Hi, I'd like us to build a ceiling-hung delta picking robot with five axes: besides moving the product, it has to turn it and tilt it. The buyers are packing-line integrators and plant automation teams who bolt it into their own cell and service it themselves. Count on 60 a year. It carries 1.5 kg, gripper included, at up to 4 g, and does 120 picks a minute on the usual 25/305/25 mm cycle. It should cover a 900 mm circle over 50 mm of height, and 700 mm over 200 mm. The wrist turns ±180° and tilts ±90° from plumb, at 900°/s about either axis. It holds 12.5 N m about both, with peaks of 16 N m when turning. At the tool I want ±0.5 mm and ±0.3°.

It hangs from three M16 bolts on a 740 mm circle and takes tools to ISO 9409-1-31.5-4-M5. Guarding leaves the base and swinging arms a 1.2 m circle. Keep it under 80 kg, because the cell frames are light. Supply is 230 V, with 4.5 kW of motors at most. It gets hosed down daily (IP65) in rooms up to 40 °C, and nothing may drip on the food. When it hits a jammed box, a fitter should have it running within the hour on cheap spares. Maintenance also wants to look in on at least one arm drive without opening it.

Aim for €18,000 in parts and labour, without the control cabinet. We're a machine shop: milling, turning, some sheet work. There's no money for castings or injection moulds, and one fitter builds each robot with simple jigs.

## Design

**What the brief asks of the machine**

The payload at 4 g is 1.5 × 9.81 × 4 = 59 N at the flange. For the pick cycle I estimate 77 N m peak, 49 N m rms and 340°/s at each shoulder. The wrist needs 16 N m turning and 12.5 N m tilting.

**Design decisions**

1. **Arms that fit the guarding.** The shoulders sit on a 200 mm radius, with 320 mm arms and 760 mm rods.
   - A level arm puts its elbow at 520 mm, or about 540 mm with the joint and its rollers, inside the 600 mm allowed. A 400 mm arm would already have its ball centres at 600 mm.
   - At the edge of the 900 mm circle, 700 mm down, the far arm must span √(590² + 700²) = 915 mm. Arm and rod together give 1080 mm.

2. **Wrist motors off the platform.** Each wrist motor with its gearbox weighs 5.15 kg. Two on the platform would add 10.3 × 39.2 = 404 N at 4 g, against 59 N of payload. Smaller motors would still add weight there and drag cables through moving joints. Both wrist drives therefore stand on the base, and two telescopic cardan shafts carry their motion down. No cable passes a moving joint.

3. **A shaft that changes length without grease.** From cross to cross a shaft runs from 576 to 1011 mm.
   - A ball spline is heavy and needs lubricant above the food.
   - Instead, two 12 mm square carbon tubes, 41 mm apart, slide past a 16 mm one in dry acetal bearings.
   - At the turning peak the shaft's ends carry 8 N m. Bent 41°, the cardans raise that to 8 / cos 41° = 10.6 N m between them, so each outer slide takes at most 10.6 / 0.041 = 259 N.
   - The clamp halves close on each other, so screw torque cannot change the sliding play.

4. **Turning and tilting through one hollow hub.** The tilt shaft runs down the hub's middle, so the turning drive sits beside it and reaches the hub by a toothed belt on 22 and 44 teeth.
   - The belt pulls 16 / 0.035 = 457 N at the peak; its carbon cord is chosen for that.
   - A 16:32 bevel pair tilts the fork.
   - Both stages are 2:1, which halves the shaft torque and the effect of shaft play.
   - The price is coupling: turning alone also tilts the fork, and the controller must cancel it.

5. **Shoulder drives.** A 1 kW, 3.18 N m servo on a 31:1 planetary gearbox gives 3.18 × 31 × 0.94 = 93 N m rated, above the cycle's peak. A 2.4 N m motor gives 70 N m. That would carry the 49 N m rms, but run every peak in overload; the larger one keeps even the peaks within its continuous rating.
   - At 3000 rpm the arm turns at 580°/s.
   - The motor could peak at 278 N m, so the drive limits it to 130 N m, the gearbox's acceleration torque.
   - Six M6 screws at 10 kN, friction 0.15 and 25 mm radius hold 225 N m at the arm hub.
   - The gearbox's own bearings carry the arm.

6. **Wrist drives.** 900°/s through 2:1 and 10:1 is 3000 rpm. The 750 W motors share the arm motors' 80 mm frame and are larger than needed, so their drives limit the current to what the head bears.

7. **Light arms from stock tube.** Moulded carbon arms would need tools and break the price. Catalogue tube, 50 mm with a 1.5 mm wall, is cut and bonded to milled 7075 ends. Where it leaves the hub, 130 N m at the shoulder becomes 96 N m, or 36 MPa.

8. **Joints that let go in a crash.** Bought rod ends have play and do not release. Here twelve hardened 12 mm balls run in dry acetal cups that stop 0.3 mm short of the equator.
   - One spring at each end of a rod pair pulls the cups on with 25 + 14 × 8.1 = 138 N.
   - At the edge of the work area I estimate 475 N in a rod against 540 N before a cup lifts. That margin is thin, and a cup that lifts in normal running lets the head break loose at full speed. Before release stronger springs must widen it, their pull set by measured rod forces and lift-off; the crash release below will rise with it, and arm hubs and gearboxes must be checked for that, as 750 N on a 320 mm arm already puts up to 240 N m on a shoulder.
   - In a crash the rods should come off at roughly 750 to 1400 N. The cup rims may be bruised, so the cups are the cheap spare.

9. **A base the frame can carry.** The plate is 25 mm 6061: 0.30 m² × 0.025 m × 2700 = 20 kg. An equally stiff steel plate would be 17 mm and 41 kg, taking the robot to about 91 kg. Each bracket and the adaptor plate is located by one round dowel and one in a slot, so hole spacing never fights the fit.

10. **Water out, grease in.** Each arm drive has a formed cover whose whole edge squeezes a 3 mm sponge strip to 2 mm.
    - One cover is clear PETG for inspection; the others are ABS.
    - The belt chamber and the tilt dome close with O-rings and lip seals.
    - The 83 mm neck-seal seat in acetal grows 83 × 0.00011 × 20 = 0.18 mm at 40 °C. It is cut 0.3 mm under size, so it still grips.
    - The dome's 10 ml of grease is food grade.

**Making sixty a year**

- Base plate: routed, then reamed and tapped. Brackets, hubs, yokes, clamps and platform: milled from stock; the brackets, arm hubs and platform are anodised. The yokes, cardan crosses, shaft clamps and the rotation hub, whose top end lies open, are still bare 7075, which daily hosing would corrode above the food; they must be anodised too, with their fits cut to suit.
- Shafts, studs, cups, rollers and dome: turned. The balls are hardened and ground.
- Motor covers: vacuum formed, which needs only simple forms and asks for 3° of draft. Cover brackets: laser cut and bent. Stirrups: bent wire.
- Bought: motors, gearboxes, carbon tube, belt, bevel pair, bearings, seals, springs, cable entries.

**Cables**

Arm cables rise through windows in the plate into sealed entry frames. Wrist cables leave upward. The base plate has its own earth screw. Drives and controller stand in a separate cabinet, which also feeds 24 V to the brakes.

**Assembly and service**

1. Build each bracket, gearbox and motor on the bench; dowel and bolt it under the plate; connect it and fit its cover.
2. Bond the arms in a jig and screw them to the gearboxes.
3. Screw the wrist gearboxes to their adaptor from below, add the motors, and bolt it on.
4. Build each shaft whole on the bench and clamp it to its gearbox.
5. Build the head, tensioning the belt in the open before its cover goes on; clamp it to the shafts.
6. Set the rods on their balls and hook on the springs. Zero the encoders, and again whenever an arm has been off.

To change the belt, remove the dome's cap, four screws with the tilt gear, and the belt cover. No press fit is opened.

**Check against the brief**

- Payload and 120 picks a minute: missed as drawn. The estimates leave some room at a shoulder, 77 N m of 93, but too little at a cup, 475 N of 540. The springs' pull, and what hubs and gearboxes bear in a crash, must be worked out first; then the cycle is to be tested.
- Work area: met with the tool plumb; 1000 mm over 70 mm of height, 800 mm over 250 mm. It narrows to 570 mm lower down.
- Wrist range: met, ±180° and ±90°.
- Wrist speed: met, one axis at a time. Both at once in the adding sense would ask 4500 rpm of the tilt motor.
- Wrist torque: met one axis at a time, 12.5 N m on each and 16 N m peak turning. Missed when both are fully loaded in the adding sense: the bevel pair then puts 12.5 / 2 = 6.25 N m more on the turning drive, past its limit. Before release that limit must rise to 12.5 + 6.25 = 18.75 N m held and 16 + 6.25 = 22.25 N m at the peak, which the motor can give, and belt, pulley bearings and turning shaft must be worked out again for it. The model does not yet have this change or the stronger springs: it still has the springs that pull 138 N and a turning drive sized for 16 N m.
- Accuracy: to be tested. Estimated tilt play is 0.21° each way, which is 0.29 mm at the flange and leaves 0.2 mm for everything else, less with a long gripper: 56 mm beyond the flange, play alone takes the whole 0.5 mm. The buyer has yet to say how long the gripper is; a longer one needs less play in gears and slides. The shafts' twist under load comes on top and must be worked out first.
- Mass: met, about 70 kg. The two plate eyebolts lie off the centre of mass, so lifting needs a third in the M12 gauge hole.
- Guarding circle: met, about 1.08 m.
- Supply: met, 3 × 1000 + 2 × 750 = 4500 W at 230 V.
- Frame bolts and tool face: met, three M16 on 740 mm and four M5 on 31.5 mm.
- IP65 at 40 °C: to be tested. The wrist motors stand uncovered, so they are bought sealed to IP65, shaft and plugs included. Each arm drive loses about 50 W under a cover without vents; its motor's temperature in a 40 °C room, and the torque left at that heat, must be calculated before release.
- No drips: to be tested. The outer joints run dry, but the dome and the five gearboxes hold their lubricant above the food behind seals. The gearboxes must be ordered with food-grade grease, which the parts list does not yet ask for.
- Crash recovery within the hour: to be tested. With the rods off, the head hangs on the two cardan shafts alone; the load on their tubes and end stops has to be worked out beforehand.
- View of a drive: met, one clear cover.
- Sixty a year without castings or injection moulds, one fitter: met in the choice of processes; hours not costed.
- €18,000: not costed; parts and hours must be priced before release. Catalogue drives, stock tube and three equal arms serve it.

design.py (build123d, millimetres) builds the pieces and their assembly, and ends with product, the parts list, where each made piece names the folder of its shop programs. Its other words: bodies: what moves as one, the first standing still; joins: how the copies of a body hold; joints: a tree, each at 0 in the pose drawn; stops: copies that meet at the end of a range; loops: pins that close a linkage; couples: gears, screws, belts and cables; cables: drawn only; order: each copy with the way it comes from, and how far; show: about six seconds of the product at work; stands: false if it is held, hung or bolted down; mounted: what a wall, door or bench holds; yearly: how many are made in a year; spec: the ratings, loads, sizes and flows of such a product; drives: what moves each axis; tools: tool points with their payload; fills: oil, gas, sand, potting or vacuum in a vessel, not drawn; tolerances: datums, sizes and fits that matter, by piece. Part 1 of 4:

FILE: design.py
"""Five-axis delta picker: three geared arms carry a level platform, two telescopic cardan shafts turn and tilt its wrist."""
import functools
import math
from bisect import bisect
from itertools import accumulate

from build123d import *


# ------------------------------------------------------------------ axes and links
ARM_ANGLES = (0, 120, 240)
SHOULDER_R, SHOULDER_DROP = 200, 90
ARM, ROD, PLATFORM_R, BALL_Y = 320, 760, 60, 51.5
LIFT, ARM_UP, ARM_DOWN = 5.5, 35, 88  # the arms as drawn, and their limits, from level
ROW_ANGLE, ROW_OFFSET, DRIVE_PITCH = 10, 30, 120  # the row of the two wrist drives
WRIST_OFFSET, WRIST_ANGLE, TILT_DROP, SWING_ARM = 27.5, 20, 75, 80
FORK_ANGLE = -8

# ------------------------------------------------------------------ threads (ISO 261) and standard parts
PITCH = {3: 0.5, 4: 0.7, 5: 0.8, 6: 1, 8: 1.25, 10: 1.5, 12: 1.75, 16: 2}
TAP_DRILL = {3: 2.5, 4: 3.3, 5: 4.2, 6: 5, 8: 6.8, 10: 8.5, 12: 10.2, 16: 14}
CLEARANCE = {3: 3.4, 4: 4.5, 5: 5.5, 6: 6.6, 8: 9, 10: 11}
CAP_HEAD = {3: 5.5, 4: 7, 5: 8.5, 6: 10, 8: 13}
BUTTON_HEAD = {3: 5.7, 6: 10.5}
HEX_KEY = {3: 2.5, 4: 3, 5: 4, 6: 5, 8: 6}
WASHER = {5: (5.3, 9, 1), 8: (8.4, 16, 1.6), 10: (10.5, 20, 2)}  # 5: the small series
DRILL_POINT, RUN_OUT, LEAD = 140, 3, 0.5  # point angle; pitches drilled past a thread; lead-in chamfer
M3_DEPTH, M4_DEPTH, M5_DEPTH, M8_DEPTH, M10_DEPTH, DOWEL_DEPTH = 7, 11, 12, 15, 16, 11  # blind holes
SEAT_PRESS, DOWEL_PRESS, BUSH_PRESS = 0.01, 0.03, 0.04  # a K7 or k6 bearing seat; an m6 dowel in aluminium; a polymer bush
SLOT_TRAVEL, SLOT_PLAY = 1, 0.02  # a second dowel's slot points at the first dowel: its room each way along, and its play across
BOND, MOUTH, SHIM = 0.02, 0.3, 0.3  # a shaft's play for retaining compound; the chamfer of a small bore; a gear's shim, chosen to fit
COUNTERBORE = {4: 7.6, 5: 9.5, 6: 11}
KEYS = {10: (3, 1.8, 1.4), 12: (4, 2.5, 1.8)}  # DIN 6885, by the shaft: width, and depth in shaft and hub
KEY_W, KEY_WAY, KEY_PRESS = KEYS[10][0], KEYS[10][2], 0.02  # a key is tight in its P9 seat
CORD, GLAND, O_RING_GROOVE_W = 1.5, 1.15, 2  # every O-ring is squeezed 23%
X, Y, Z = Vector(1, 0, 0), Vector(0, 1, 0), Vector(0, 0, 1)


def polar(r, angle):
    return r * math.cos(math.radians(angle)), r * math.sin(math.radians(angle))


def ring(r, count, start=0):
    return [polar(r, start + 360 * k / count) for k in range(count)]


def spun(points, angle):
    return [tuple(Vector(*p).rotate(Axis.Z, angle))[:len(p)] for p in points]


def thrice(points):
    return [p for angle in ARM_ANGLES for p in spun(points, angle)]


def level(points, z):
    return [(x, y, z) for x, y in points]


def upright(points, y):
    return [(x, y, z) for x, z in points]


# ------------------------------------------------------------------ base plate; a lobe is given along and across its arm
PLATE_T, PLATE_HUB_R, PLATE_CORNER_R, PLATE_ROOT_R = 25, 177.5, 20, 12
LOBE_R, LOBE_Y, FACE_Y, LOBE_ROOT = 80, -352, -34, -98
OPENING_R, OPENING_LOBE_R = 50, 34
DRIVE_SPOTS = [(-DRIVE_PITCH / 2, 0), (DRIVE_PITCH / 2, 0)]
MOUNT_HOLES = ring(370, 3, -55)  # three M16 on a 740 circle
EYEBOLT_HOLES, EYEBOLT_PLUG_Z = [(-425, 35), (165, 376)], -10  # once the robot hangs, a sealed plug shuts each
GAUGE_HOLES = ring(102, 3, -27.5)  # M12, for the calibration tool; the first also takes the third eyebolt, so that the robot is lifted level
GAUGE_DOWEL = [(-14, -56)]
BRACKET_BOLTS = [(-60, -47), (60, -47), (-68, -97.5), (68, -97.5)]
BRACKET_DOWELS = [(-40, -47), (40, -47)]
ENTRY_AT, ENTRY_W, ENTRY_L, ENTRY_H, ENTRY_WINDOW = (44, -199), 58, 73, 17, 42
ENTRY_SCREWS = [(sx * 16.5, sy * 29.5) for sx in (-1, 1) for sy in (-1, 1)]
GROOVE_R, GROOVE_W, GROOVE_DEPTH, GROOVE_START = 75.5, 6, 4, -110  # for the cover's rim and its seal
STAY_SCREWS = [(0, -396), (0, -408)]
EARTH_AT, EARTH_LOBE, EARTH_WASHER_T, LUG_T, LUG_D, LUG_L = (52, -285), 2, 0.6, 1, 5.6, 17  # the frame's earth screw, under a cover
ADAPTOR_L, ADAPTOR_W, ADAPTOR_T, ADAPTOR_R = 230, 125, 35, 20
ADAPTOR_BOLTS, ADAPTOR_JACK = [(-70, -55), (70, -55), (0, 50)], [(0, -40)]
ADAPTOR_DOWELS, ADAPTOR_BORE, SP_SCREW_SEAT = [(-100, 40), (100, 40)], 52, 11  # the gearboxes' screws go in from below
KEY_HOLE = 6  # a hex key reaches each shaft's clamp screws from the back

# ------------------------------------------------------------------ gearbox bracket and motor cover, about the shoulder axis
BRACKET_H, BRACKET_BACK = SHOULDER_DROP - PLATE_T, -58
GUSSET_T, GUSSET_Y, GUSSET_Z, GUSSET_R = 20, -112, 50, 8
BRACKET_MOUTH, BRACKET_GROOVE_R = 76, 72.5
COVER_R, COVER_WALL, COVER_DRAFT, COVER_SHEET = 73.5, 2.6, 3, 5
SPONGE_T, COVER_GAP = 3, 2  # the cover's whole edge presses a sponge strip from the one to the other
COVER_RIM, COVER_END = BRACKET_H + GROOVE_DEPTH - COVER_GAP, BRACKET_BACK + GROOVE_DEPTH - COVER_GAP
COVER_TOOL_TOP = 87  # the form runs on past the rim, and is trimmed
COVER_KEEL = [(-40, -75), (-85, -75), (-125, -75), (-165, -78), (-222, -94), (-275, -114), (-330, -124), (-372, -115), (-400, -91), (-418, -45), (-424.6, 7), (-427.8, 55), (-429.6, COVER_TOOL_TOP)]
COVER_SCREW_Z, SEALING_WASHER_T = 50, {6: 1, 3: 0.5}
STAY_W, STAY_T, STAY_FOOT, STAY_LEG, STAY_GAP, CLINCH_HOLE = 16, 3, 38, 24, 0.45, 8.7

# ------------------------------------------------------------------ bought drives; z runs from the output toward the motor
OUTPUT_Y = -28
TP_OUTPUT, TP_RECESS, TP_PILOT, TP_FLANGE, TP_FLANGE_T = 63, 31.5, 90, 118, 7  # flange gearbox, size 010
TP_SEAT, TP_PILOT_L, TP_BLUE = OUTPUT_Y - BRACKET_BACK, 10, 56
TP_SCREWS = ring(54.5, 8, 22.5)
HUB_DOWEL, *HUB_SCREWS = ring(25, 8, 22.5)[:7]
SP_PILOT, SP_PILOT_L, SP_FLANGE, SP_FLANGE_T, SP_SHAFT, SP_SHAFT_END, SP_BLUE = 60, 20, 62, 6, 16, 48, 53  # shaft gearbox, size 060
SP_SCREWS = ring(34, 4, 45)
MOTOR_FRAME, MOTOR_PILOT, MOTOR_CIRCLE, MOTOR_SHAFT_L, STATOR_D = 80, 70, 90, 35, 70  # the 80 frame of all five motors
MOTOR_SCREWS = ring(MOTOR_CIRCLE / 2, 4, 45)
ARM_DRIVE = dict(start=TP_BLUE, neck=80, block=93, face=120, side=80, ratio=31, pilot=MOTOR_PILOT, circle=MOTOR_CIRCLE, screw=5, plate=0, shaft=19, stator=120, brake=152, length=175)
WRIST_DRIVE = dict(start=SP_BLUE, neck=68, block=67, face=94, side=70, ratio=10, pilot=50, circle=70, screw=4, plate=12, shaft=16, stator=68, brake=107, length=133)
MOTOR_FLANGE_T, CLAMP_DEPTH, SOCKET_H, MOTOR_PLATE_SEAT, MOTOR_PLATE_BORE = 8, 13, 14, 4.5, 26
POWER_SOCKET, SIGNAL_SOCKET, PLUG_Z, PLUG_OUT = 16, 12, 22, 14

# ------------------------------------------------------------------ upper arm, along x from the shoulder axis
ELBOW_DROP = 16
ELBOW_X = math.sqrt(ARM**2 - ELBOW_DROP**2)
ARM_TUBE_D, ARM_TUBE_WALL, ARM_TUBE_START, ARM_TUBE_END, GLUE = 50, 1.5, 33, 309, 0.1
HUB_R, HUB_FACE, HUB_STEP, HUB_END, HUB_END_R = 32.5, 2, 22, 83, 27
HUB_BACK_X, HUB_BACK_Y, HUB_BACK_R = -33.5, -14, 43  # the wide end of its cone
HUB_SEAT, HUB_SPIGOT_L, HUB_POCKET_D, HUB_POCKET = -4.5, 3, 24, 26
BAR_HALF, ELBOW_BAR, ELBOW_CHAMFER, ELBOW_SPIGOT_L, ELBOW_BORE = 31, 18, 3.5, 30, 42
# The spigot centres the hub, and a diamond pin clocks it: the pin's lands look along the screws' circle.
HUB_PIN_L, DIAMOND_L, DIAMOND_PLAY, DIAMOND_LAND, DIAMOND_ANGLE = 18, 8, 0.02, 1, 30  # its head goes into the gearbox flange's 6 H7 hole
# A dowel in the hub and one under the elbow clock the tube by its notches; arms and rods are bonded in jigs that set their length and twist.
ARM_DOWEL, ARM_DOWEL_L, ARM_DOWEL_IN = 4, 6, 4

# ------------------------------------------------------------------ ball joints and rods; z runs from the ball along the rod
BALL_D, BALL_FLAT, STUD_NECK, STUD_COLLAR, STUD_COLLAR_L, STUD_FLATS, STUD_THREAD = 12, 3, 6, 15, 6, 13, 13
STUD_L = BALL_Y - BAR_HALF
# A cup ends just short of its ball's equator: the springs keep it seated on a leaning rod, and in a crash it still comes off.
CUP_D, CUP_FACE, CUP_BACK, CUP_HOLE, CUP_PLAY, CUP_PRESS = 14, 0.3, 7, 3.5, 0.14, 0.1  # pressing it in takes up most of its play
ROD_D, ROD_WALL = 16, 1
HOLDER_R, HOLDER_L, HOLDER_TIP_R, HOLDER_SPIGOT_L, HOLDER_FLAT, HOLDER_RAMP, HOLDER_RAMP_R = 11, 78, 9, 25, 16, 36, 8
ROLLER_Z, ROLLER_FLAT, ROLLER_D, ROLLER_L, ROLLER_GROOVE_Z, WAIST_W = 46, 9.5, 10, 7.8, 4, 6
AXLE_D, AXLE_L, AXLE_THREAD, AXLE_THREAD_L = 4, 8, 3, 7  # each roller turns on a shoulder screw
WIRE_D, HOOK_R, HOOK_TAIL, STIRRUP_LEG, STIRRUP_ANGLE, STIRRUP_BEND_R = 2.5, 4.75, 5, 12, 45, 4.5
SPRING_D, SPRING_WIRE, SPRING_COILS = 15, 2.2, 12  # stretched 14 mm from close wound, with 25 N wound in, it pulls with 140 N

# ------------------------------------------------------------------ cardans and telescopic shafts; z from the cross
YOKE_IN, YOKE_OUT, YOKE_R, YOKE_THROAT, YOKE_BASE, YOKE_THROAT_R, YOKE_BACK_R = 11, 16, 7, 18, 25, 6, 8
CROSS_HALF, CROSS_T, PIN_D, PIN_L, BUSH_D, BUSH_FLANGE = 10, 11, 6, 12, 8, 11
PIN_PLAY = 0.03  # what is left in a bush once it is pressed in
UPPER_CROSS, LOWER_CROSS = -40, 40  # from the mounting face, and from the platform's balls
CLAMP_HUB_L, CLAMP_HUB_X, CLAMP_HUB_Y, CLAMP_BORE_L, SLIT = 28, 19, 12.5, 26, 1.5
CLAMP_SCREW_X, CLAMP_SCREW_Z = 13, -46
CLAMP_HUB_SCREWS = [(Vector(-s * CLAMP_SCREW_X, s * CLAMP_HUB_Y, CLAMP_SCREW_Z), Y * s) for s in (1, -1)]  # one from each side
YOKE_HUB_R, YOKE_LUG_X, YOKE_LUG_Y, YOKE_LUG_R, YOKE_SCREW = 9, 8, 16, 3, Vector(8, 11, -23)  # a platform yoke's clamp
TUBE_PITCH, OUTER_L, MIDDLE_L, OUTER_TUBE, OUTER_WALL, MIDDLE_TUBE, MIDDLE_WALL = 41, 505, 510, 12, 1, 16, 1.5
OUTER_X = (-TUBE_PITCH / 2, TUBE_PITCH / 2)
CONNECTOR_L, CONNECTOR_END, CONNECTOR_SEAT, PLUG_L, PLUG_THREAD, SPIGOT_L, SPIGOT_BORE = 54, 33, 31, 24, 14, 30, 9
# A clamp's halves close on each other, so its screws set neither the squeeze on the tubes nor the slides' play.
CLAMP_H, CLAMP_T, TUBE_GRIP, CLAMP_CHAMFER, BOTTOM_CLAMP_W, TOP_CLAMP_W = 26, 13, 0.01, 2.5, 56, 63
BOTTOM_CLAMP_SEAT, TOP_CLAMP_SEAT, CLAMP_SLOT_L, CLAMP_SLOT_W, CLAMP_SLOT_DEPTH = 8, 11, 29, 3, 0.8
SLIDE_WALL, SLIDE_RIM, SLIDE_RIM_L, SLIDE_GAP = 2.5, 2, 8, 0.2
OUTER_SLIDE_PLAY, MIDDLE_SLIDE_PLAY = 0.025, 0.05  # a side; the outer slides carry the torque, the middle one only guides

# ------------------------------------------------------------------ platform and wrist; z from the platform's balls, x along the row of the shafts
PLATFORM_T, PLATFORM_BAR, PLATFORM_WEB, PLATFORM_HUB_R, PLATFORM_END_R, PLATFORM_FILLET = 16, 16, 42, 33, 21, 6
# The belt pulls 360 N at the rated torque and 460 N at the peak; its carbon cord and polyurethane teeth are made for that.
BELT_PITCH, SMALL_TEETH, BIG_TEETH, BELT_LINE, BELT_BACK, BELT_W = 5, 22, 44, 0.57, 1.7, 15  # 5MGT
SHAFT_PITCH = 65.1  # takes a 300 mm belt
PULLEY_TOP, PULLEY_BOTTOM, TOOTH_W, TOOTH_DEPTH, TOOTH_FLARE = -18, -34, 3.3, 2.15, 10
SMALL_R, BIG_R = (z * BELT_PITCH / math.tau - BELT_LINE for z in (SMALL_TEETH, BIG_TEETH))
HUB_BEARING, HUB_BEARING_Z, HUB_LIP_D = (25, 37, 7), (-14, 1.3), 34  # 6805; the upper one stands proud for its ring to clamp
# At the peak torques the lower pulley bearing takes 1350 N and the pinion's 920 N; each has a static rating of 1900 N.
PULLEY_BEARING, PINION_BEARING = (12, 28, 8, 30.5, 1.5), (10, 30, 9)  # F6001, 6200
TILT_BEARING, CROSS_BEARING = (10, 19, 5, 21, 1), (12, 21, 5, 23, 1.1)  # F6800, F6801
PULLEY_KEY_Z, PULLEY_KEY_L, PULLEY_FLANGE = -25, 14, 38  # the belt runs between this flange and the dome's top
# The small pulley's bearings sit in an eccentric: turning it lets out or takes up 1.2 mm of belt, and a set screw locks it.
ECCENTRIC_D, THROW, ECCENTRIC_Z, ECCENTRIC_RIM, ECCENTRIC_RIM_T, ECCENTRIC_FLATS, LOCK_GROOVE_D, LOCK_GROOVE_W = 33, 0.6, -15, 39, 2.5, 36, 32, 4.2
RING_R, RING_T = 28, 3
RING_SCREWS = ring(23.5, 6, 10)
SHAFT_D, COLLAR_Z, COLLAR_TOP, PULLEY_COLLAR, TILT_COLLAR, SHORT_KEY_L = 10, 9.5, 12, 16, 12.8, 8
HUB_TOP, HUB_SHOULDER_D, HUB_SPIGOT_D, HUB_SPIGOT_PLAY, HUB_SPIGOT_Z, HUB_RELIEF_D, CIRCLIP_D, CIRCLIP_T = 11.3, 28.5, 38, 0.06, -41, 25, 23.9, 1.2  # DIN 471
SUPPORT_SCREWS, SUPPORT_DOWEL, SUPPORT_DOWEL_DEPTH = [polar(25, angle) for angle in (48, 132, 228, 312)], (0, -25), 7
NECK_R, BAND_R, CHAMBER_R = (40, 23), (47, 23.5), (37, 20)  # belt cover: at the hub, at the small pulley
NECK_BOTTOM, BAND_TOP, BAND_BOTTOM, BAND_EDGE_R, CHAMBER_FLOOR = -17, -33, -44, 5, -36.5
# The belt's chamber is shut by an O-ring on the platform's lid, sealing washers under the cover's screws, and a greased lip seal on the dome's neck.
LID_BOTTOM, LID_PLAY, LID_RING_Z, LID_SCREW_Z, LID_SCREW_ALONG, NECK_SEAL = -16.5, 0.1, -10, -13.7, 3, (75, 83, 4)
NECK_SEAL_PRESS = 0.3  # its seat is cut so much under size, as warm acetal grows away from the seal
LID_POCKET_R, LID_POCKET_W, LID_POCKET_Z, LID_POCKETS = 27, 12, -10, [(-80, 160), (140, 80)]  # arcs by start and sweep
DOME_R, DOME_WALL, DOME_TOP, DOME_FLOOR_R, DOME_SCREW_Z, DOME_GAP = 40, 5.5, -34.2, 10, -38.5, 0.6
VENT_ANGLE, VENT_Z, VENT_D = 236, -53, 5
SUPPORT_BOTTOM, SUPPORT_IN, SUPPORT_OUT, SUPPORT_R = -46, 24, 31, 14.5
# The dome shuts the gears in: a lip seal at each end of the cross shaft, and an O-ring below the dome's screws.
SHAFT_SEAL, SEAL_Y, SEAL_LEAD, O_RING_Z = (12, 19, 3), 35.5, 1.5, -43
# Its bottom unscrews: that lays open the mesh, the wheel's pin and the four screws that hold the tilt gear under the hub.
CAP_THREAD, CAP_PITCH, CAP_TOP, CAP_SEAM, CAP_BORE, CAP_ROOT, CAP_SLOT = 60, 1.5, -90.5, -99, 53, 58, (20, 3, 2.5)
# The lapped pair is shimmed to its backlash; with slides and cardans the fork has 0.21 degrees each way.
# Its teeth are packed with food-grade grease before the cap is closed.
MODULE, PINION_TEETH, WHEEL_TEETH, GEAR_FACE, BACKLASH = 1.5, 16, 32, 8, 0.04
WHEEL_PIN, WHEEL_PIN_Y, PINION_PIN, PINION_PIN_Z = 4, 19, 3, -45.5
CROSS_SHAFT_D, CHEEK_IN, CHEEK_T, CHEEK_H, CHEEK_BACK, CHEEK_SCREW_X, CHEEK_SCREW_SEAT = 12, 45, 10, 20, -16, -10.5, 4
BRIDGE_H, BRIDGE_T, BRIDGE_BOSS_R, BRIDGE_BLEND_R, BRIDGE_SEAT = 25, 10, 20, 28, 7
CHEEK_Y = CHEEK_IN + CHEEK_T / 2
BRIDGE_SCREWS = [(sy * CHEEK_Y, sz * 5) for sy in (-1, 1) for sz in (-1, 1)]
BRIDGE_DOWELS, BRIDGE_DOWEL, BRIDGE_DOWEL_DEPTH = [(-CHEEK_Y, 0), (CHEEK_Y, 0)], 3, 4.5
FLANGE_SCREWS, FLANGE_DOWEL = ring(15.75, 4), polar(15.75, 225)  # ISO 9409-1-31.5-4-M5
FLANGE_RECESS, FLANGE_RECESS_DEPTH, FLANGE_WEB, FLANGE_BACK_D, FLANGE_BORE = 20, 3, 2, 23, 14


# ================================================================== features
def at(point, out=Z, x=None):
    """A place whose z points along out."""
    out = Vector(out)
    return Plane(point, x_dir=x or (X if abs(out.X) < 0.5 else Y).project_to_plane(Plane((0, 0, 0), z_dir=out)), z_dir=out).location


def turned(*profile):
    """A solid of revolution about z, from (radius, z) corners."""
    with BuildPart() as part:
        with BuildSketch(Plane.XZ):
            Polygon(*profile, align=None)
        revolve(axis=Axis.Z)
    return part.part


def sleeve(inner, outer, z0, z1):
    return turned((inner / 2, z0), (outer / 2, z0), (outer / 2, z1), (inner / 2, z1))


def point_length(d):
    return d / 2 / math.tan(math.radians(DRILL_POINT / 2))


def drilled(d, depth):
    """A drilled hole below z = 0, with its point."""
    return turned((0, 0), (d / 2, 0), (d / 2, -depth), (0, -depth - point_length(d)))


def bored(d, depth, lead=LEAD):
    """A flat-bottomed hole below z = 0, with its lead-in."""
    mouth = [(d / 2 + lead, 0), (d / 2, -lead)] if lead else [(d / 2, 0)]
    return turned((0, 0), *mouth, (d / 2, -depth), (0, -depth))


def slotted(d, depth):
    """A dowel's slot below z = 0, along x, with its lead-in."""
    with BuildPart() as slot:
        with BuildSketch():
            SlotCenterToCenter(2 * SLOT_TRAVEL, d + SLOT_PLAY)
        extrude(amount=depth, dir=-Z)
        with BuildSketch(Plane.XY.offset(-MOUTH)):
            SlotCenterToCenter(2 * SLOT_TRAVEL, d + SLOT_PLAY)
        extrude(amount=MOUTH, taper=-45)
    return slot.part


def tapped(size, depth):
    """A blind thread below z = 0, with the tap drill's run-out."""
    core, end = TAP_DRILL[size] / 2, depth + RUN_OUT * PITCH[size]
    return turned((0, 0), (size / 2, 0), (size / 2, -depth), (core, -depth), (core, -end), (0, -end - point_length(2 * core)))


def cut(tool, points, out=Z):
    """Takes a hole's shape out of the part in hand at each point; out is the way its mouth looks."""
    with Locations(*[at(p, out) for p in points]):
        add(tool, mode=Mode.SUBTRACT)


def pear(big, small, distance):
    """The outline round a circle at the origin and another at x = distance."""
    angle = math.degrees(math.acos((big - small) / distance))
    way = math.copysign(1, distance)
    (x0, y0), (x1, y1) = polar(big, angle), polar(small, angle)
    with BuildSketch() as outline:
        with BuildLine():
            ThreePointArc((x0, y0), (-way * big, 0), (x0, -y0))
            Line((x0, -y0), (distance + x1, -y1))
            ThreePointArc((distance + x1, -y1), (distance + way * small, 0), (distance + x1, y1))
            Line((distance + x1, y1), (x0, y0))
        make_face()
    return outline.sketch


def square(side, corner):
    with BuildSketch() as outline:
        Rectangle(side, side)
        chamfer(outline.vertices(), corner)
    return outline.sketch


def near(shapes, points, reach=1):
    return [s for s in shapes if any((Vector(*p) - s.center()).length < reach for p in points)]


def on_arm(points):
    """Points given about a shoulder, on all three lobes of the plate."""
    return thrice([(SHOULDER_R + x, y) for x, y in points])


def on_row(points):
    """Points given on the adaptor, on the plate."""
    return spun([(x, ROW_OFFSET + y) for x, y in points], ROW_ANGLE)


# ================================================================== base
EARTH_THREAD = on_arm([EARTH_AT])[EARTH_LOBE]
ENTRY_THREADS = on_arm([(ENTRY_AT[0] + x, ENTRY_AT[1] + y) for x, y in ENTRY_SCREWS])


def make_base_plate():
    centre, root = Vector(SHOULDER_R, LOBE_Y), Vector(*polar(PLATE_HUB_R, LOBE_ROOT))
    back = root - centre
    tangent = centre + back.normalized().rotate(Axis.Z, math.degrees(math.acos(LOBE_R / back.length))) * LOBE_R
    notch, corner = Vector(math.sqrt(PLATE_HUB_R**2 - FACE_Y**2), FACE_Y), Vector(SHOULDER_R + LOBE_R, FACE_Y)
    with BuildPart() as plate:
        with BuildSketch() as outline:
            with BuildLine():
                for angle in ARM_ANGLES:
                    a, b, c, tip, d, e = spun([tuple(p) for p in (notch, corner, centre + X * LOBE_R, centre - Y * LOBE_R, tangent, root)], angle)
                    Polyline(a, b, c)
                    ThreePointArc(c, tip, d)
                    Line(d, e)
                    RadiusArc(e, notch.rotate(Axis.Z, angle - 120), PLATE_HUB_R)
            make_face()
            fillet(near(outline.vertices(), thrice([tuple(notch), tuple(corner)])), PLATE_CORNER_R)
            fillet(near(outline.vertices(), thrice([tuple(root)])), PLATE_ROOT_R)
            Circle(OPENING_R, mode=Mode.SUBTRACT)
            with Locations(*on_row(DRIVE_SPOTS)):
                Circle(OPENING_LOBE_R, mode=Mode.SUBTRACT)
            for angle, window in zip(ARM_ANGLES, on_arm([ENTRY_AT])):
                with Locations(window):
                    RectangleRounded(ENTRY_WINDOW, ENTRY_WINDOW, 7, rotation=angle, mode=Mode.SUBTRACT)
        extrude(amount=PLATE_T, dir=-Z)
        with BuildSketch(Plane.XY.offset(-PLATE_T)):
            with PolarLocations(0, 3):
                add(rim_groove(GROOVE_R, (SHOULDER_R, LOBE_Y), GROOVE_START - LOBE_Y))
        extrude(amount=GROOVE_DEPTH, mode=Mode.SUBTRACT)
        for d, points in ((16, MOUNT_HOLES + EYEBOLT_HOLES), (12, GAUGE_HOLES), (8, GAUGE_DOWEL), (8 - DOWEL_PRESS, on_arm(BRACKET_DOWELS)), (CLEARANCE[10], on_arm(BRACKET_BOLTS)), (CLEARANCE[8], on_row(ADAPTOR_BOLTS))):
            cut(bored(d, PLATE_T, 0), level(points, 0))
        cut(drilled(6 - DOWEL_PRESS, DOWEL_DEPTH), level(on_row(ADAPTOR_DOWELS), 0))
        cut(tapped(5, M5_DEPTH), level(ENTRY_THREADS, 0))
        cut(tapped(5, M5_DEPTH), level([*on_arm(STAY_SCREWS), EARTH_THREAD], -PLATE_T), -Z)
    return plate.part


def rim_groove(r, centre, leg):
    """A U of the groove's width: a half circle below centre, and two legs that rise from it."""
    (x, y), w = centre, GROOVE_W / 2
    with BuildSketch() as groove:
        with BuildLine():
            for edge in (r - w, r + w):
                ThreePointArc((x - edge, y), (x, y - edge), (x + edge, y))
                for s in (-1, 1):
                    Line((x + s * edge, y), (x + s * edge, y + leg))
            for s in (-1, 1):
                ThreePointArc((x + s * r - w, y + leg), (x + s * r, y + leg + w), (x + s * r + w, y + leg))
        make_face()
    return groove.sketch


def make_gearbox_bracket():
    with BuildPart() as bracket:
        with BuildSketch(Plane.XZ.offset(-FACE_Y)):
            with BuildLine():
                Polyline((-LOBE_R, 0), (-LOBE_R, BRACKET_H), (LOBE_R, BRACKET_H), (LOBE_R, 0))
                ThreePointArc((LOBE_R, 0), (0, -LOBE_R), (-LOBE_R, 0))
            make_face()
        extrude(amount=FACE_Y - GUSSET_Y, dir=-Y)
        fillet(bracket.edges().group_by(Axis.Y)[-1].sort_by(Axis.Z)[:-1], PLATE_CORNER_R)
        with BuildSketch(Plane.YZ) as behind:  # what lies behind the gussets' slope
            Polygon((BRACKET_BACK, -LOBE_R), (BRACKET_BACK, 0), (GUSSET_Y, GUSSET_Z), (GUSSET_Y, -LOBE_R), align=None)
            fillet(near(behind.vertices(), [(BRACKET_BACK, 0)]), GUSSET_R)
        extrude(amount=LOBE_R, both=True, mode=Mode.SUBTRACT)
        with BuildSketch(Plane.XZ.offset(-BRACKET_BACK)):
            Rectangle(2 * (LOBE_R - GUSSET_T), 2 * LOBE_R)
        extrude(amount=BRACKET_BACK - GUSSET_Y, mode=Mode.SUBTRACT)
        with BuildSketch(Plane.XZ.offset(-BRACKET_BACK - GROOVE_DEPTH)):
            add(rim_groove(BRACKET_GROOVE_R, (0, 0), 1))
        extrude(amount=12, mode=Mode.SUBTRACT)
        cut(bored(TP_PILOT, TP_PILOT_L + 0.5), [(0, BRACKET_BACK, 0)], -Y)  # takes the gearbox's 90 h7 pilot
        cut(bored(BRACKET_MOUTH, FACE_Y - BRACKET_BACK), [(0, FACE_Y, 0)], Y)
        cut(tapped(5, M5_DEPTH), upright(TP_SCREWS, BRACKET_BACK), -Y)
        cut(tapped(10, M10_DEPTH), level(BRACKET_BOLTS, BRACKET_H))
        cut(drilled(8, DOWEL_DEPTH), level(BRACKET_DOWELS[:1], BRACKET_H))
        cut(slotted(8, DOWEL_DEPTH), level(BRACKET_DOWELS[1:], BRACKET_H))
    return bracket.part


@functools.cache
def keel():
    """The cover's lowest line, in the plane x = 0."""
    return Edge.make_spline([Vector(0, y, z) for y, z in COVER_KEEL], [-Y, Vector(0, *polar(1, 90 + COVER_DRAFT))])


def cover_section(y, bottom, wall):
    """A U across the cover: drafted sides down to the motor's axis, and half an ellipse below them."""
    side = min(COVER_TOOL_TOP, 0.55 * (COVER_TOOL_TOP - bottom))
    mid = COVER_TOOL_TOP - side
    half, waist = (math.sqrt((COVER_R - wall + z * math.tan(math.radians(COVER_DRAFT))) ** 2 - min(y - LOBE_Y, 0) ** 2) for z in (COVER_TOOL_TOP, mid))
    blend = math.atan((mid - bottom) * (half - waist) / (waist * side))  # where the ellipse has the sides' slope
    sweep = [blend + (math.pi - 2 * blend) * k / 200 for k in range(201)]
    fine = [Vector(half, y, COVER_TOOL_TOP), *(Vector(waist * math.cos(t), y, mid + (bottom - mid) * math.sin(t)) for t in sweep), Vector(-half, y, COVER_TOOL_TOP)]
    run = [0, *accumulate((b - a).length for a, b in zip(fine, fine[1:]))]
    spots = [(bisect(run, s := run[-1] * k / 20) - 1, s) for k in range(1, 20)]
    points = [fine[0], *(fine[i] + (fine[i + 1] - fine[i]) * ((s - run[i]) / (run[i + 1] - run[i])) for i, s in spots), fine[-1]]
    return Wire([Edge.make_spline(points, parameters=list(range(21))), Edge.make_line(fine[-1], fine[0])])


@functools.cache
def cover_body(wall=0.0):
    """The cover's outside, or with a wall the room in it, before it is trimmed."""
    stations = [0.975 * k / 35 for k in range(36)]
    spots = [keel() @ t + (keel() % t).cross(X) * wall for t in stations]
    return Solid.make_loft([cover_section(p.Y, p.Z, wall) for p in spots])


@functools.cache
def cover_nose():
    """Where the cover's screw bears, looking outward."""
    t = min((k / 2000 for k in range(1400, 2000)), key=lambda t: abs((keel() @ t).Z - COVER_SCREW_Z))
    return at(keel() @ t, X.cross(keel() % t))


def seal_line(gap, top):
    """In (y, z): along the floor of the bracket's groove and up the gussets' backs, at a gap from them."""
    slope = math.atan2(BRACKET_BACK - GUSSET_Y, GUSSET_Z)
    floor, back, drop = BRACKET_BACK + GROOVE_DEPTH - gap, GUSSET_Y - gap, gap * math.tan(slope / 2)
    return [(floor, -LOBE_R), (floor, -GROOVE_DEPTH / math.tan(slope) - drop), (back, GUSSET_Z - drop), (back, top)]


COVER_TRIM = seal_line(COVER_GAP, COVER_RIM)


def make_motor_cover():
    with BuildPart() as cover:
        add(cover_body())
        add(cover_body(COVER_WALL), mode=Mode.SUBTRACT)
        with BuildSketch(Plane.YZ):
            Polygon(*COVER_TRIM, (-450, COVER_RIM), (-450, -150), (COVER_END, -150), align=None)
        extrude(amount=100, both=True, mode=Mode.INTERSECT)
        with Locations(cover_nose()):
            Cylinder(CLEARANCE[6] / 2, 12, mode=Mode.SUBTRACT)
    return cover.part


def stay_corner():
    """The outer corner of the cover bracket, and how far its leg leans in."""
    nose = Plane(cover_nose())
    lean, inside = math.degrees(math.asin(-nose.z_dir.Z)), nose.origin - nose.z_dir * (COVER_WALL + STAY_GAP)
    return Vector(0, inside.Y - (BRACKET_H - inside.Z) * math.tan(math.radians(lean)), BRACKET_H), lean


def make_cover_bracket():
    corner, lean = stay_corner()
    a, down = Vector(corner.Y, corner.Z), Vector(*polar(1, lean - 90))
    inward = down.rotate(Axis.Z, 90) * STAY_T
    b = a + Vector(STAY_T * math.tan(math.radians(45 + lean / 2)), -STAY_T)
    with BuildPart() as stay:
        with BuildSketch(Plane.YZ) as side:
            Polygon(*[(p.X, p.Y) for p in (a, a + down * STAY_LEG, a + down * STAY_LEG + inward, b, a + Vector(STAY_FOOT, -STAY_T), a + X * STAY_FOOT)], align=None)
            fillet(near(side.vertices(), [tuple(a)]), 2 * STAY_T)
            fillet(near(side.vertices(), [tuple(b)]), STAY_T)
        extrude(amount=STAY_W / 2, both=True)
        cut(bored(CLEARANCE[5], STAY_T, 0), level(STAY_SCREWS, BRACKET_H))
        with Locations(cover_nose()):
            Cylinder(CLINCH_HOLE / 2, 14, mode=Mode.SUBTRACT)
    return stay.part


ADAPTOR_SCREWS = [(cx + x, y) for cx, _ in DRIVE_SPOTS for x, y in SP_SCREWS]
KEY_HOLES = [(cx + CLAMP_SCREW_X, ADAPTOR_W / 2, UPPER_CROSS - CLAMP_SCREW_Z) for cx, _ in DRIVE_SPOTS]


def make_adaptor_plate():
    with BuildPart() as adaptor:
        with BuildSketch():
            RectangleRounded(ADAPTOR_L, ADAPTOR_W, ADAPTOR_R)
        extrude(amount=ADAPTOR_T)
        cut(bored(SP_PILOT, SP_PILOT_L + 0.5), level(DRIVE_SPOTS, ADAPTOR_T))  # takes the gearbox's 60 g6 pilot
        cut(bored(ADAPTOR_BORE, ADAPTOR_T), level(DRIVE_SPOTS, 0), -Z)
        cut(bored(CLEARANCE[5], ADAPTOR_T, 0), level(ADAPTOR_SCREWS, 0), -Z)
        cut(bored(COUNTERBORE[5], SP_SCREW_SEAT, 0), level(ADAPTOR_SCREWS, 0), -Z)
        cut(drilled(6, DOWEL_DEPTH), level(ADAPTOR_DOWELS[:1], 0), -Z)
        cut(slotted(6, DOWEL_DEPTH), level(ADAPTOR_DOWELS[1:], 0), -Z)
        cut(bored(8, ADAPTOR_T, 0), level(ADAPTOR_BOLTS + ADAPTOR_JACK, ADAPTOR_T))
        cut(bored(KEY_HOLE, ADAPTOR_W / 2, 0), KEY_HOLES, Y)
    return adaptor.part


MOTOR_PLATE_SCREWS, PILOT_L = ring(WRIST_DRIVE["circle"] / 2, 4, 45), 3


def make_motor_plate():
    """Takes a wrist motor's 80 frame onto its gearbox's 70 flange."""
    top, spigot = WRIST_DRIVE["plate"], WRIST_DRIVE["pilot"] / 2 - 0.015
    with BuildPart() as plate:
        extrude(square(MOTOR_FRAME, 4), amount=top)
        add(turned((0, -PILOT_L), (spigot - LEAD, -PILOT_L), (spigot, LEAD - PILOT_L), (spigot, 0), (0, 0)))
        cut(bored(MOTOR_PILOT, PILOT_L + 0.5), [(0, 0, top)])
        cut(bored(MOTOR_PLATE_BORE, top + PILOT_L, 0), [(0, 0, top)])
        cut(bored(CLEARANCE[4], top, 0), level(MOTOR_PLATE_SCREWS, top))
        cut(bored(COUNTERBORE[4], top - MOTOR_PLATE_SEAT, 0), level(MOTOR_PLATE_SCREWS, top))
        cut(bored(5, top, 0), level(MOTOR_SCREWS, top))
    return plate.part


# ================================================================== upper arm
HUB_PIN = Vector(HUB_DOWEL[0], OUTPUT_Y + DOWEL_DEPTH - HUB_PIN_L, HUB_DOWEL[1])  # its round shank is pressed to the bottom of its hole
HUB_CLOCK = Vector(ARM_TUBE_START + ARM_DOWEL_IN, OUTPUT_Y, 0)
ELBOW_CLOCK = Vector(-ARM_DOWEL_IN, 0, -ARM_TUBE_D / 2)


def make_arm_hub():
    touch = polar(HUB_R, 86)
    with BuildPart() as hub:
        with BuildSketch(Plane.XZ.offset(-OUTPUT_Y)):
            with BuildLine():
                ThreePointArc(touch, (-HUB_R, 0), (touch[0], -touch[1]))
                Polyline((touch[0], -touch[1]), (HUB_END, -HUB_END_R - 0.3), (HUB_END, HUB_END_R + 0.3), touch)
            make_face()
        extrude(amount=2 * HUB_R, dir=Y)
        with BuildSketch(Plane.YZ.offset(HUB_END)):  # the socket's round end swells toward the gearbox
            Circle(HUB_END_R)
        with BuildSketch(Plane.YZ.offset(HUB_BACK_X)):
            with Locations((HUB_BACK_Y, 0)):
                Circle(HUB_BACK_R)
        loft(ruled=True, mode=Mode.INTERSECT)
        with Locations((HUB_STEP, HUB_FACE, 0)):
            Box(2 * HUB_END, HUB_END, HUB_END, align=(Align.MAX, Align.MIN, Align.CENTER), mode=Mode.SUBTRACT)
        spigot = TP_RECESS / 2 - 0.015
        with Locations(at((0, OUTPUT_Y, 0), -Y)):
            add(turned((0, 0), (spigot, 0), (spigot, HUB_SPIGOT_L - LEAD), (spigot - LEAD, HUB_SPIGOT_L), (0, HUB_SPIGOT_L)))
        cut(bored(HUB_POCKET_D, HUB_POCKET, 0), [(0, OUTPUT_Y - HUB_SPIGOT_L, 0)], -Y)
        cut(bored(ARM_TUBE_D + 2 * GLUE, HUB_END - ARM_TUBE_START), [(HUB_END, 0, 0)], X)
        cut(bored(CLEARANCE[6], HUB_FACE - OUTPUT_Y, 0), upright(HUB_SCREWS, HUB_FACE), Y)
        cut(bored(COUNTERBORE[6], HUB_FACE - HUB_SEAT, 0), upright(HUB_SCREWS, HUB_FACE), Y)
        cut(drilled(6 - DOWEL_PRESS, DOWEL_DEPTH), upright([HUB_DOWEL], OUTPUT_Y), -Y)
        cut(bored(ARM_DOWEL - DOWEL_PRESS, ARM_DOWEL_L, 0), [HUB_CLOCK], -Y)
    return hub.part


ELBOW_STUD = Vector(ELBOW_X - ARM_TUBE_END, 0, -ELBOW_DROP)
ELBOW_SLOPE = [(ELBOW_STUD.X + ELBOW_BAR / 2, ELBOW_BAR / 2 - ELBOW_DROP - ELBOW_CHAMFER), (2, ARM_TUBE_D / 2 + 1)]


def make_elbow_piece():
    """About the tube's end."""
    r, ball_x, bar_top = ARM_TUBE_D / 2, ELBOW_STUD.X, ELBOW_BAR / 2 - ELBOW_DROP
    nose, spigot = ball_x + ELBOW_BAR / 2, r - ARM_TUBE_WALL - GLUE
    shoulder = Vector(BAR_HALF, bar_top)
    touch = shoulder.normalized().rotate(Axis.Z, math.degrees(math.acos(r / shoulder.length))) * r
    with BuildPart() as elbow:
        with BuildSketch(Plane.YZ):
            with BuildLine():
                ThreePointArc((touch.X, touch.Y), (0, r), (-touch.X, touch.Y))
                Polyline((-touch.X, touch.Y), (-BAR_HALF, bar_top), (-BAR_HALF, -r), (BAR_HALF, -r), (BAR_HALF, bar_top), (touch.X, touch.Y))
            make_face()
        extrude(amount=nose, dir=X)
        with BuildSketch(Plane.XZ):
            Polygon((0, r + 1), (0, -r), (nose - ELBOW_CHAMFER, -r), (nose, ELBOW_CHAMFER - r), *ELBOW_SLOPE, align=None)
        extrude(amount=BAR_HALF, both=True, mode=Mode.INTERSECT)
        with Locations(at((0, 0, 0), -X)):
            add(turned((0, 0), (spigot, 0), (spigot, ELBOW_SPIGOT_L - LEAD), (spigot - LEAD, ELBOW_SPIGOT_L), (0, ELBOW_SPIGOT_L)))
        cut(bored(ELBOW_BORE, ELBOW_SPIGOT_L - 1, 0), [(-ELBOW_SPIGOT_L, 0, 0)], -X)
        cut(bored(ARM_DOWEL - DOWEL_PRESS, ARM_DOWEL_L, 0), [ELBOW_CLOCK], -Z)
        for s in (-1, 1):
            cut(tapped(8, M8_DEPTH), [(ball_x, s * BAR_HALF, -ELBOW_DROP)], Y * s)
    return elbow.part


# ================================================================== ball joints and rods
STUD_TOP, STUD_THROAT = math.sqrt(BALL_D**2 - BALL_FLAT**2) / 2, -math.sqrt(BALL_D**2 - STUD_NECK**2) / 2
STUD_SHANK = [(STUD_NECK / 2, STUD_THROAT), (STUD_NECK / 2, -8), (5.5, -STUD_L + STUD_COLLAR_L), (STUD_COLLAR / 2 - LEAD, -STUD_L + STUD_COLLAR_L), (STUD_COLLAR / 2, -STUD_L + STUD_COLLAR_L - LEAD),
              (STUD_COLLAR / 2, -STUD_L), (3.1, -STUD_L), (3.1, -STUD_L - 2.5), (4, -STUD_L - 3.4), (4, -STUD_L - STUD_THREAD + 1), (3, -STUD_L - STUD_THREAD)]


def make_ball_stud():
    with BuildPart() as stud:
        with BuildSketch(Plane.XZ) as profile:
            with BuildLine():
                ThreePointArc((BALL_FLAT / 2, STUD_TOP), (BALL_D / 2, 0), STUD_SHANK[0])
                Polyline(*STUD_SHANK, (0, -STUD_L - STUD_THREAD), (0, STUD_TOP), (BALL_FLAT / 2, STUD_TOP))
            make_face()
            fillet(near(profile.vertices(), STUD_SHANK[:1]), 1)
            fillet(near(profile.vertices(), [(3.1, -STUD_L)]), 0.6)
        revolve(axis=Axis.Z)
        Box(STUD_FLATS, 2 * STUD_COLLAR, 4 * STUD_L, mode=Mode.INTERSECT)
    return stud.part


def make_ball_cup():
    r = (CUP_D + CUP_PRESS) / 2
    with BuildPart() as cup:
        add(turned((CUP_HOLE / 2, CUP_FACE), (r, CUP_FACE), (r, CUP_BACK - LEAD), (r - LEAD, CUP_BACK), (CUP_HOLE / 2, CUP_BACK)))
        with Locations((0, 0, -CUP_PLAY / 2)):
            Sphere((BALL_D + CUP_PLAY) / 2, mode=Mode.SUBTRACT)
    return cup.part


HOLDER_SPIGOT_R = ROD_D / 2 - ROD_WALL - GLUE
HOLDER_PROFILE = [(HOLDER_R, -HOLDER_R), (HOLDER_R, ROLLER_Z - WAIST_W / 2 - 1), (HOLDER_R - 0.5, ROLLER_Z - WAIST_W / 2), (HOLDER_R - 0.5, ROLLER_Z + WAIST_W / 2), (HOLDER_R, ROLLER_Z + WAIST_W / 2 + 1), (HOLDER_R, ROLLER_Z + 10),
                  (HOLDER_TIP_R, HOLDER_L), (HOLDER_SPIGOT_R, HOLDER_L), (HOLDER_SPIGOT_R, HOLDER_L + HOLDER_SPIGOT_L - LEAD), (HOLDER_SPIGOT_R - LEAD, HOLDER_L + HOLDER_SPIGOT_L)]
HOLDER_BORE, HOLDER_BORE_DEPTH, ROLLER_SEAT_L = 10, 46, 14


def make_cup_holder():
    """The cup looks along -y."""
    with BuildPart() as holder:
        add(turned((0, -HOLDER_R), *HOLDER_PROFILE, (0, HOLDER_L + HOLDER_SPIGOT_L)))
        with BuildSketch(Plane.XZ):  # the round head, and the rollers' seats
            with Locations((0, -HOLDER_R)):
                Rectangle(3 * HOLDER_R, 2 * HOLDER_R)
            Circle(HOLDER_R + 0.01, mode=Mode.SUBTRACT)
            with Locations(*[(s * (ROLLER_FLAT + 5), ROLLER_Z) for s in (-1, 1)]):
                RectangleRounded(10, ROLLER_SEAT_L, 3)
        extrude(amount=HOLDER_R, both=True, mode=Mode.SUBTRACT)
        with BuildSketch(Plane.YZ) as relief:  # room for the ball and its stud
            Polygon((CUP_FACE, -HOLDER_R - 1), (CUP_FACE, HOLDER_FLAT), (-HOLDER_R - 1, HOLDER_RAMP), (-HOLDER_R - 1, -HOLDER_R - 1), align=None)
            fillet(near(relief.vertices(), [(CUP_FACE, HOLDER_FLAT)]), HOLDER_RAMP_R)
        extrude(amount=HOLDER_R, both=True, mode=Mode.SUBTRACT)
        cut(bored(CUP_D, CUP_BACK - CUP_FACE, MOUTH), [(0, CUP_FACE, 0)], -Y)
        cut(bored(5, HOLDER_R, 0), [(0, CUP_FACE, 0)], -Y)  # an M5 screw drives a worn cup out
        cut(bored(AXLE_THREAD, 2 * ROLLER_FLAT, 0), [(ROLLER_FLAT, 0, ROLLER_Z)], X)
        cut(drilled(HOLDER_BORE, HOLDER_BORE_DEPTH), [(0, 0, HOLDER_L + HOLDER_SPIGOT_L)])
    return holder.part


ROLLER_BORE, ROLLER_GROOVE_W, ROLLER_ROOT_D = AXLE_D + 0.05, 2.65, 2 * HOOK_R - WIRE_D - 0.06


def make_hinge_roller():
    with BuildPart() as roller:
        add(sleeve(ROLLER_BORE, ROLLER_D, 0, ROLLER_L))
        add(sleeve(ROLLER_ROOT_D, ROLLER_D, ROLLER_GROOVE_Z - ROLLER_GROOVE_W / 2, ROLLER_GROOVE_Z + ROLLER_GROOVE_W / 2), mode=Mode.SUBTRACT)
    return roller.part


STIRRUP_X = ROLLER_FLAT + ROLLER_GROOVE_Z
STIRRUP_TIP = STIRRUP_LEG + STIRRUP_X / math.tan(math.radians(STIRRUP_ANGLE))
STIRRUP_REACH = STIRRUP_TIP - STIRRUP_BEND_R * (1 / math.sin(math.radians(STIRRUP_ANGLE)) - 1)  # to the middle of the wire


def make_stirrup():
    """About the rollers' axis x; its point looks along -y."""
    with BuildPart() as stirrup:
        with BuildLine() as wire:
            FilletPolyline(*level([(STIRRUP_X, 0), (STIRRUP_X, -STIRRUP_LEG), (0, -STIRRUP_TIP), (-STIRRUP_X, -STIRRUP_LEG), (-STIRRUP_X, 0)], -HOOK_R), radius=STIRRUP_BEND_R)
            for x in (-STIRRUP_X, STIRRUP_X):
                ThreePointArc((x, 0, -HOOK_R), (x, HOOK_R, 0), (x, 0, HOOK_R))
                Line((x, 0, HOOK_R), (x, -HOOK_TAIL, HOOK_R))
        with BuildSketch(Plane((STIRRUP_X, -HOOK_TAIL, HOOK_R), z_dir=Y)):
            Circle(WIRE_D / 2)
        sweep(path=wire.wire())
    return stirrup.part


def make_rod_spring():
    """As it is stretched between two stirrups, about its middle; its eyes lie in the plane x = 0."""
    r, neck = (SPRING_D - SPRING_WIRE) / 2, 3
    crown = BALL_Y - math.hypot(STIRRUP_REACH, HOOK_R) + (WIRE_D + SPRING_WIRE) / 2 + 0.02
    end, steps = crown - r - neck, 8 * SPRING_COILS
    coil = [Vector(*polar(r, 90 + 45 * k), end * (2 * k / steps - 1)) for k in range(1, steps)]
    eye = [Vector(0, y, crown - r + z) for y, z in (polar(r, angle) for angle in range(0, 181, 30))]
    shut = end * (1 - 1 / SPRING_COILS) + SPRING_WIRE / 2 + 0.25  # the eye's tail comes down to the last coil
    eye = [Vector(1.2, r - 0.1, end + 0.6), *eye, Vector(0, 0.2 - r, crown - r - 2), Vector(0, 0.6 - r, shut)]
    with BuildPart() as spring:
        with BuildLine() as wire:
            Spline(*[p.rotate(Axis.Y, 180) for p in reversed(eye)], *coil, *eye)
        with BuildSketch(Plane(wire.line @ 0, z_dir=wire.line % 0)):
            Circle(SPRING_WIRE / 2)
        sweep(is_frenet=True)
    return spring.part

# ================================================================== cardans and telescopic shafts
def fork(base=YOKE_BASE):
    """The two ears of a cardan yoke, on the x axis, and the base below them."""
    with BuildPart() as yoke:
        with BuildSketch(Plane.XZ) as side:
            Polygon((-YOKE_OUT, YOKE_R), (-YOKE_OUT, -base), (YOKE_OUT, -base), (YOKE_OUT, YOKE_R), (YOKE_IN, YOKE_R), (YOKE_IN, -YOKE_THROAT), (-YOKE_IN, -YOKE_THROAT), (-YOKE_IN, YOKE_R), align=None)
            fillet(side.vertices().group_by(Axis.Y)[1], YOKE_THROAT_R)
        extrude(amount=YOKE_R, both=True)
        with BuildSketch(Plane.YZ):
            with Locations((0, YOKE_R)):
                Rectangle(2 * YOKE_R, 2 * YOKE_R)
            Circle(YOKE_R, mode=Mode.SUBTRACT)
        extrude(amount=YOKE_OUT, both=True, mode=Mode.SUBTRACT)
        for s in (-1, 1):
            cut(bored(BUSH_D, YOKE_OUT - YOKE_IN, MOUTH), [X * s * YOKE_IN], X * -s)
    return yoke.part


def round_back(base):
    """Rounds the back of the yoke in hand."""
    with BuildSketch(Plane.XZ, mode=Mode.PRIVATE) as corners:
        with Locations(*[(s * (YOKE_OUT - YOKE_BACK_R / 2), YOKE_BACK_R / 2 - base) for s in (-1, 1)]):
            Rectangle(YOKE_BACK_R, YOKE_BACK_R)
        with Locations(*[(s * (YOKE_OUT - YOKE_BACK_R), YOKE_BACK_R - base) for s in (-1, 1)]):
            Circle(YOKE_BACK_R, mode=Mode.SUBTRACT)
    extrude(corners.sketch, amount=YOKE_LUG_Y, both=True, mode=Mode.SUBTRACT)


def make_clamp_yoke():
    end = -YOKE_BASE - CLAMP_HUB_L
    with BuildPart() as yoke:
        add(fork())
        with BuildSketch(Plane.XY.offset(-YOKE_BASE)):
            RectangleRounded(2 * CLAMP_HUB_X, 2 * CLAMP_HUB_Y, 1.5)
        extrude(amount=CLAMP_HUB_L, dir=-Z)
        cut(bored(SP_SHAFT, CLAMP_BORE_L), [(0, 0, end)], -Z)
        with Locations((0, 0, end)):
            Box(2 * CLAMP_HUB_X, SLIT, CLAMP_BORE_L, align=(Align.CENTER, Align.CENTER, Align.MIN), mode=Mode.SUBTRACT)
        for head, out in CLAMP_HUB_SCREWS:
            cut(bored(CLEARANCE[5], CLAMP_HUB_Y, 0), [head], out)
            cut(bored(5, 2 * CLAMP_HUB_Y, 0), [head], out)
    return yoke.part


def make_top_connector():
    with BuildPart() as connector:
        add(fork())
        with Locations((0, 0, -YOKE_BASE)):
            Box(CONNECTOR_L, 2 * YOKE_R, CONNECTOR_SEAT - YOKE_BASE, align=(Align.CENTER, Align.CENTER, Align.MAX))
        with Locations((0, 0, -CONNECTOR_SEAT)):  # this tongue locates the two tubes
            Box(TUBE_PITCH - OUTER_TUBE - 0.1, 2 * YOKE_R, CONNECTOR_END - CONNECTOR_SEAT, align=(Align.CENTER, Align.CENTER, Align.MAX))
        cut(bored(CLEARANCE[5], CONNECTOR_SEAT - YOKE_BASE, 0), [(x, 0, -YOKE_BASE) for x in OUTER_X])
    return connector.part


def make_tube_yoke():
    with BuildPart() as yoke:
        add(fork())
        round_back(YOKE_BASE)
        with BuildSketch(Plane.XY.offset(-YOKE_BASE)):  # bonded into the middle tube
            add(square(MIDDLE_TUBE - 2 * MIDDLE_WALL - 2 * GLUE, 1))
        extrude(amount=SPIGOT_L, dir=-Z)
        chamfer(yoke.edges().group_by(Axis.Z)[0], LEAD)
        cut(drilled(SPIGOT_BORE, SPIGOT_L - 2), [(0, 0, -YOKE_BASE - SPIGOT_L)], -Z)
    return yoke.part


YOKE_FOOT = COLLAR_TOP - LOWER_CROSS


def make_platform_yoke():
    """Its slit hub is keyed and clamped on a wrist shaft, against the shaft's collar."""
    hub = -YOKE_THROAT - YOKE_FOOT
    with BuildPart() as yoke:
        add(fork(-YOKE_FOOT))
        with BuildSketch(Plane.XY.offset(YOKE_FOOT)) as plan:
            Rectangle(2 * YOKE_OUT, 2 * YOKE_R)
            Circle(YOKE_HUB_R)
            Rectangle(2 * YOKE_LUG_X, YOKE_LUG_Y, align=(Align.CENTER, Align.MIN))
            fillet([v for v in plan.vertices() if abs(v.X) < YOKE_IN], YOKE_LUG_R)
        extrude(amount=hub)
        round_back(-YOKE_FOOT)
        cut(bored(SHAFT_D, -YOKE_FOOT, MOUTH), [(0, 0, YOKE_FOOT)], -Z)
        with BuildSketch(Plane.XY.offset(YOKE_FOOT)):
            Rectangle(SHAFT_D / 2 + KEY_WAY, KEY_W, align=(Align.MIN, Align.CENTER))
            Rectangle(SLIT, YOKE_LUG_Y, align=(Align.CENTER, Align.MIN))
        extrude(amount=-YOKE_FOOT, mode=Mode.SUBTRACT)
        cut(bored(COUNTERBORE[4], YOKE_OUT, 0), [YOKE_SCREW], -X)
        cut(bored(CLEARANCE[4], YOKE_LUG_X, 0), [YOKE_SCREW], X)
        cut(bored(4, YOKE_LUG_X + YOKE_OUT, 0), [YOKE_SCREW], X)
    return yoke.part


PIN_HOLE = PIN_L - (YOKE_OUT - CROSS_HALF) - 0.2


def make_cardan_cross():
    """Each pin is pressed in with retaining compound, until it stops on the point of its hole."""
    with BuildPart() as cross:
        with BuildSketch():
            add(square(2 * CROSS_HALF, 4.5))
        extrude(amount=CROSS_T / 2, both=True)
        for out in (X, Y, -X, -Y):
            cut(drilled(PIN_D - DOWEL_PRESS, PIN_HOLE), [out * CROSS_HALF], out)
            cut(bored(PIN_D - DOWEL_PRESS, 1, MOUTH), [out * CROSS_HALF], out)
    return cross.part


def clamp_half(width, tubes, slides, screws, seat):
    """Half of a slider clamp, above y = 0: grooves (x, tube) for the tubes it grips and the slide bearings it holds; seat is None on the tapped half."""
    with BuildPart() as half:
        with BuildSketch() as plan:
            Polygon((-width / 2, 0), (width / 2, 0), (width / 2, CLAMP_T), (-width / 2, CLAMP_T), align=None)
            chamfer(plan.vertices().group_by(Axis.Y)[-1], CLAMP_CHAMFER)
            for x, side in [(x, tube - 2 * TUBE_GRIP) for x, tube in tubes] + [(x, tube + 2 * SLIDE_WALL) for x, tube in slides]:
                with Locations((x, 0)):
                    Rectangle(side + 0.1, side, mode=Mode.SUBTRACT)
        extrude(amount=CLAMP_H / 2, both=True)
        with BuildSketch(Plane.XZ.offset(-CLAMP_T)):
            SlotOverall(CLAMP_SLOT_L, CLAMP_SLOT_W)
        extrude(amount=CLAMP_SLOT_DEPTH, mode=Mode.SUBTRACT)
        mouths = [(x, CLAMP_T, 0) for x in screws]
        cut(bored(CLEARANCE[5] if seat else 5, CLAMP_T, 0), mouths, Y)
        if seat:
            cut(bored(COUNTERBORE[5], CLAMP_T - seat, 0), mouths, Y)
    return half.part


OUTER_PAIR, MIDDLE_ONE = [(x, OUTER_TUBE) for x in OUTER_X], [(0, MIDDLE_TUBE)]


def make_bottom_clamp_front():
    return clamp_half(BOTTOM_CLAMP_W, OUTER_PAIR, MIDDLE_ONE, OUTER_X, BOTTOM_CLAMP_SEAT)


def make_bottom_clamp_back():
    return clamp_half(BOTTOM_CLAMP_W, OUTER_PAIR, MIDDLE_ONE, OUTER_X, None)


def make_top_clamp_front():
    return clamp_half(TOP_CLAMP_W, MIDDLE_ONE, OUTER_PAIR, [0], TOP_CLAMP_SEAT)


def make_top_clamp_back():
    return clamp_half(TOP_CLAMP_W, MIDDLE_ONE, OUTER_PAIR, [0], None)


def slide_half(tube, play):
    """Half of a square plain bearing, above y = 0; its two rims trap it in the clamp."""
    half = tube / 2 + SLIDE_WALL
    with BuildPart() as slide:
        with BuildSketch() as plan:
            Polygon((-half, SLIDE_GAP), (half, SLIDE_GAP), (half, half + SLIDE_RIM), (-half, half + SLIDE_RIM), align=None)
            chamfer(plan.vertices().group_by(Axis.Y)[-1], SLIDE_RIM)
            Rectangle(tube + 2 * play, tube + 2 * play, mode=Mode.SUBTRACT)
        extrude(amount=CLAMP_H / 2 + SLIDE_RIM_L, both=True)
        with Locations((0, half, 0)):
            Box(2 * half, SLIDE_RIM, CLAMP_H + 0.1, align=(Align.CENTER, Align.MIN, Align.CENTER), mode=Mode.SUBTRACT)
    return slide.part


def make_middle_slide():
    return slide_half(MIDDLE_TUBE, MIDDLE_SLIDE_PLAY)


def make_outer_slide():
    return slide_half(OUTER_TUBE, OUTER_SLIDE_PLAY)


def make_tube_plug():
    with BuildPart() as plug:
        with BuildSketch():
            add(square(OUTER_TUBE - 2 * OUTER_WALL - 2 * GLUE, 1))
        extrude(amount=PLUG_L, dir=-Z)
        chamfer(plug.edges().group_by(Axis.Z)[0], LEAD)
        cut(tapped(5, PLUG_THREAD), [(0, 0, 0)])
    return plug.part


def tube_block(inside):
    """A push fit: it backs the tube's drilled walls under a clamp."""
    with BuildPart() as block:
        with BuildSketch():
            add(square(inside, 1))
        extrude(amount=CLAMP_H / 2, both=True)
        chamfer(block.edges().group_by(Axis.Z)[0] + block.edges().group_by(Axis.Z)[-1], LEAD)
        cut(bored(CLEARANCE[5], inside, 0), [(0, inside / 2, 0)], Y)
    return block.part


def make_outer_block():
    return tube_block(OUTER_TUBE - 2 * OUTER_WALL)


def make_middle_block():
    return tube_block(MIDDLE_TUBE - 2 * MIDDLE_WALL)


# ================================================================== platform and wrist
PLATFORM_CENTRE = polar(-WRIST_OFFSET, WRIST_ANGLE - ROW_ANGLE)
PLATFORM_SIDES = [Pos(*PLATFORM_CENTRE) * Rot(0, 0, angle - ROW_ANGLE) for angle in ARM_ANGLES]
STUD_SEATS = [side * at((PLATFORM_R, s * BAR_HALF, 0), Y * s, Z) for side in PLATFORM_SIDES for s in (-1, 1)]
LOCK_SCREW = Vector(-SHAFT_PITCH - PLATFORM_END_R, THROW, 0)
FLANK = math.degrees(math.acos((CHAMBER_R[1] - CHAMBER_R[0]) / SHAFT_PITCH))  # the way that the chamber's straight side looks
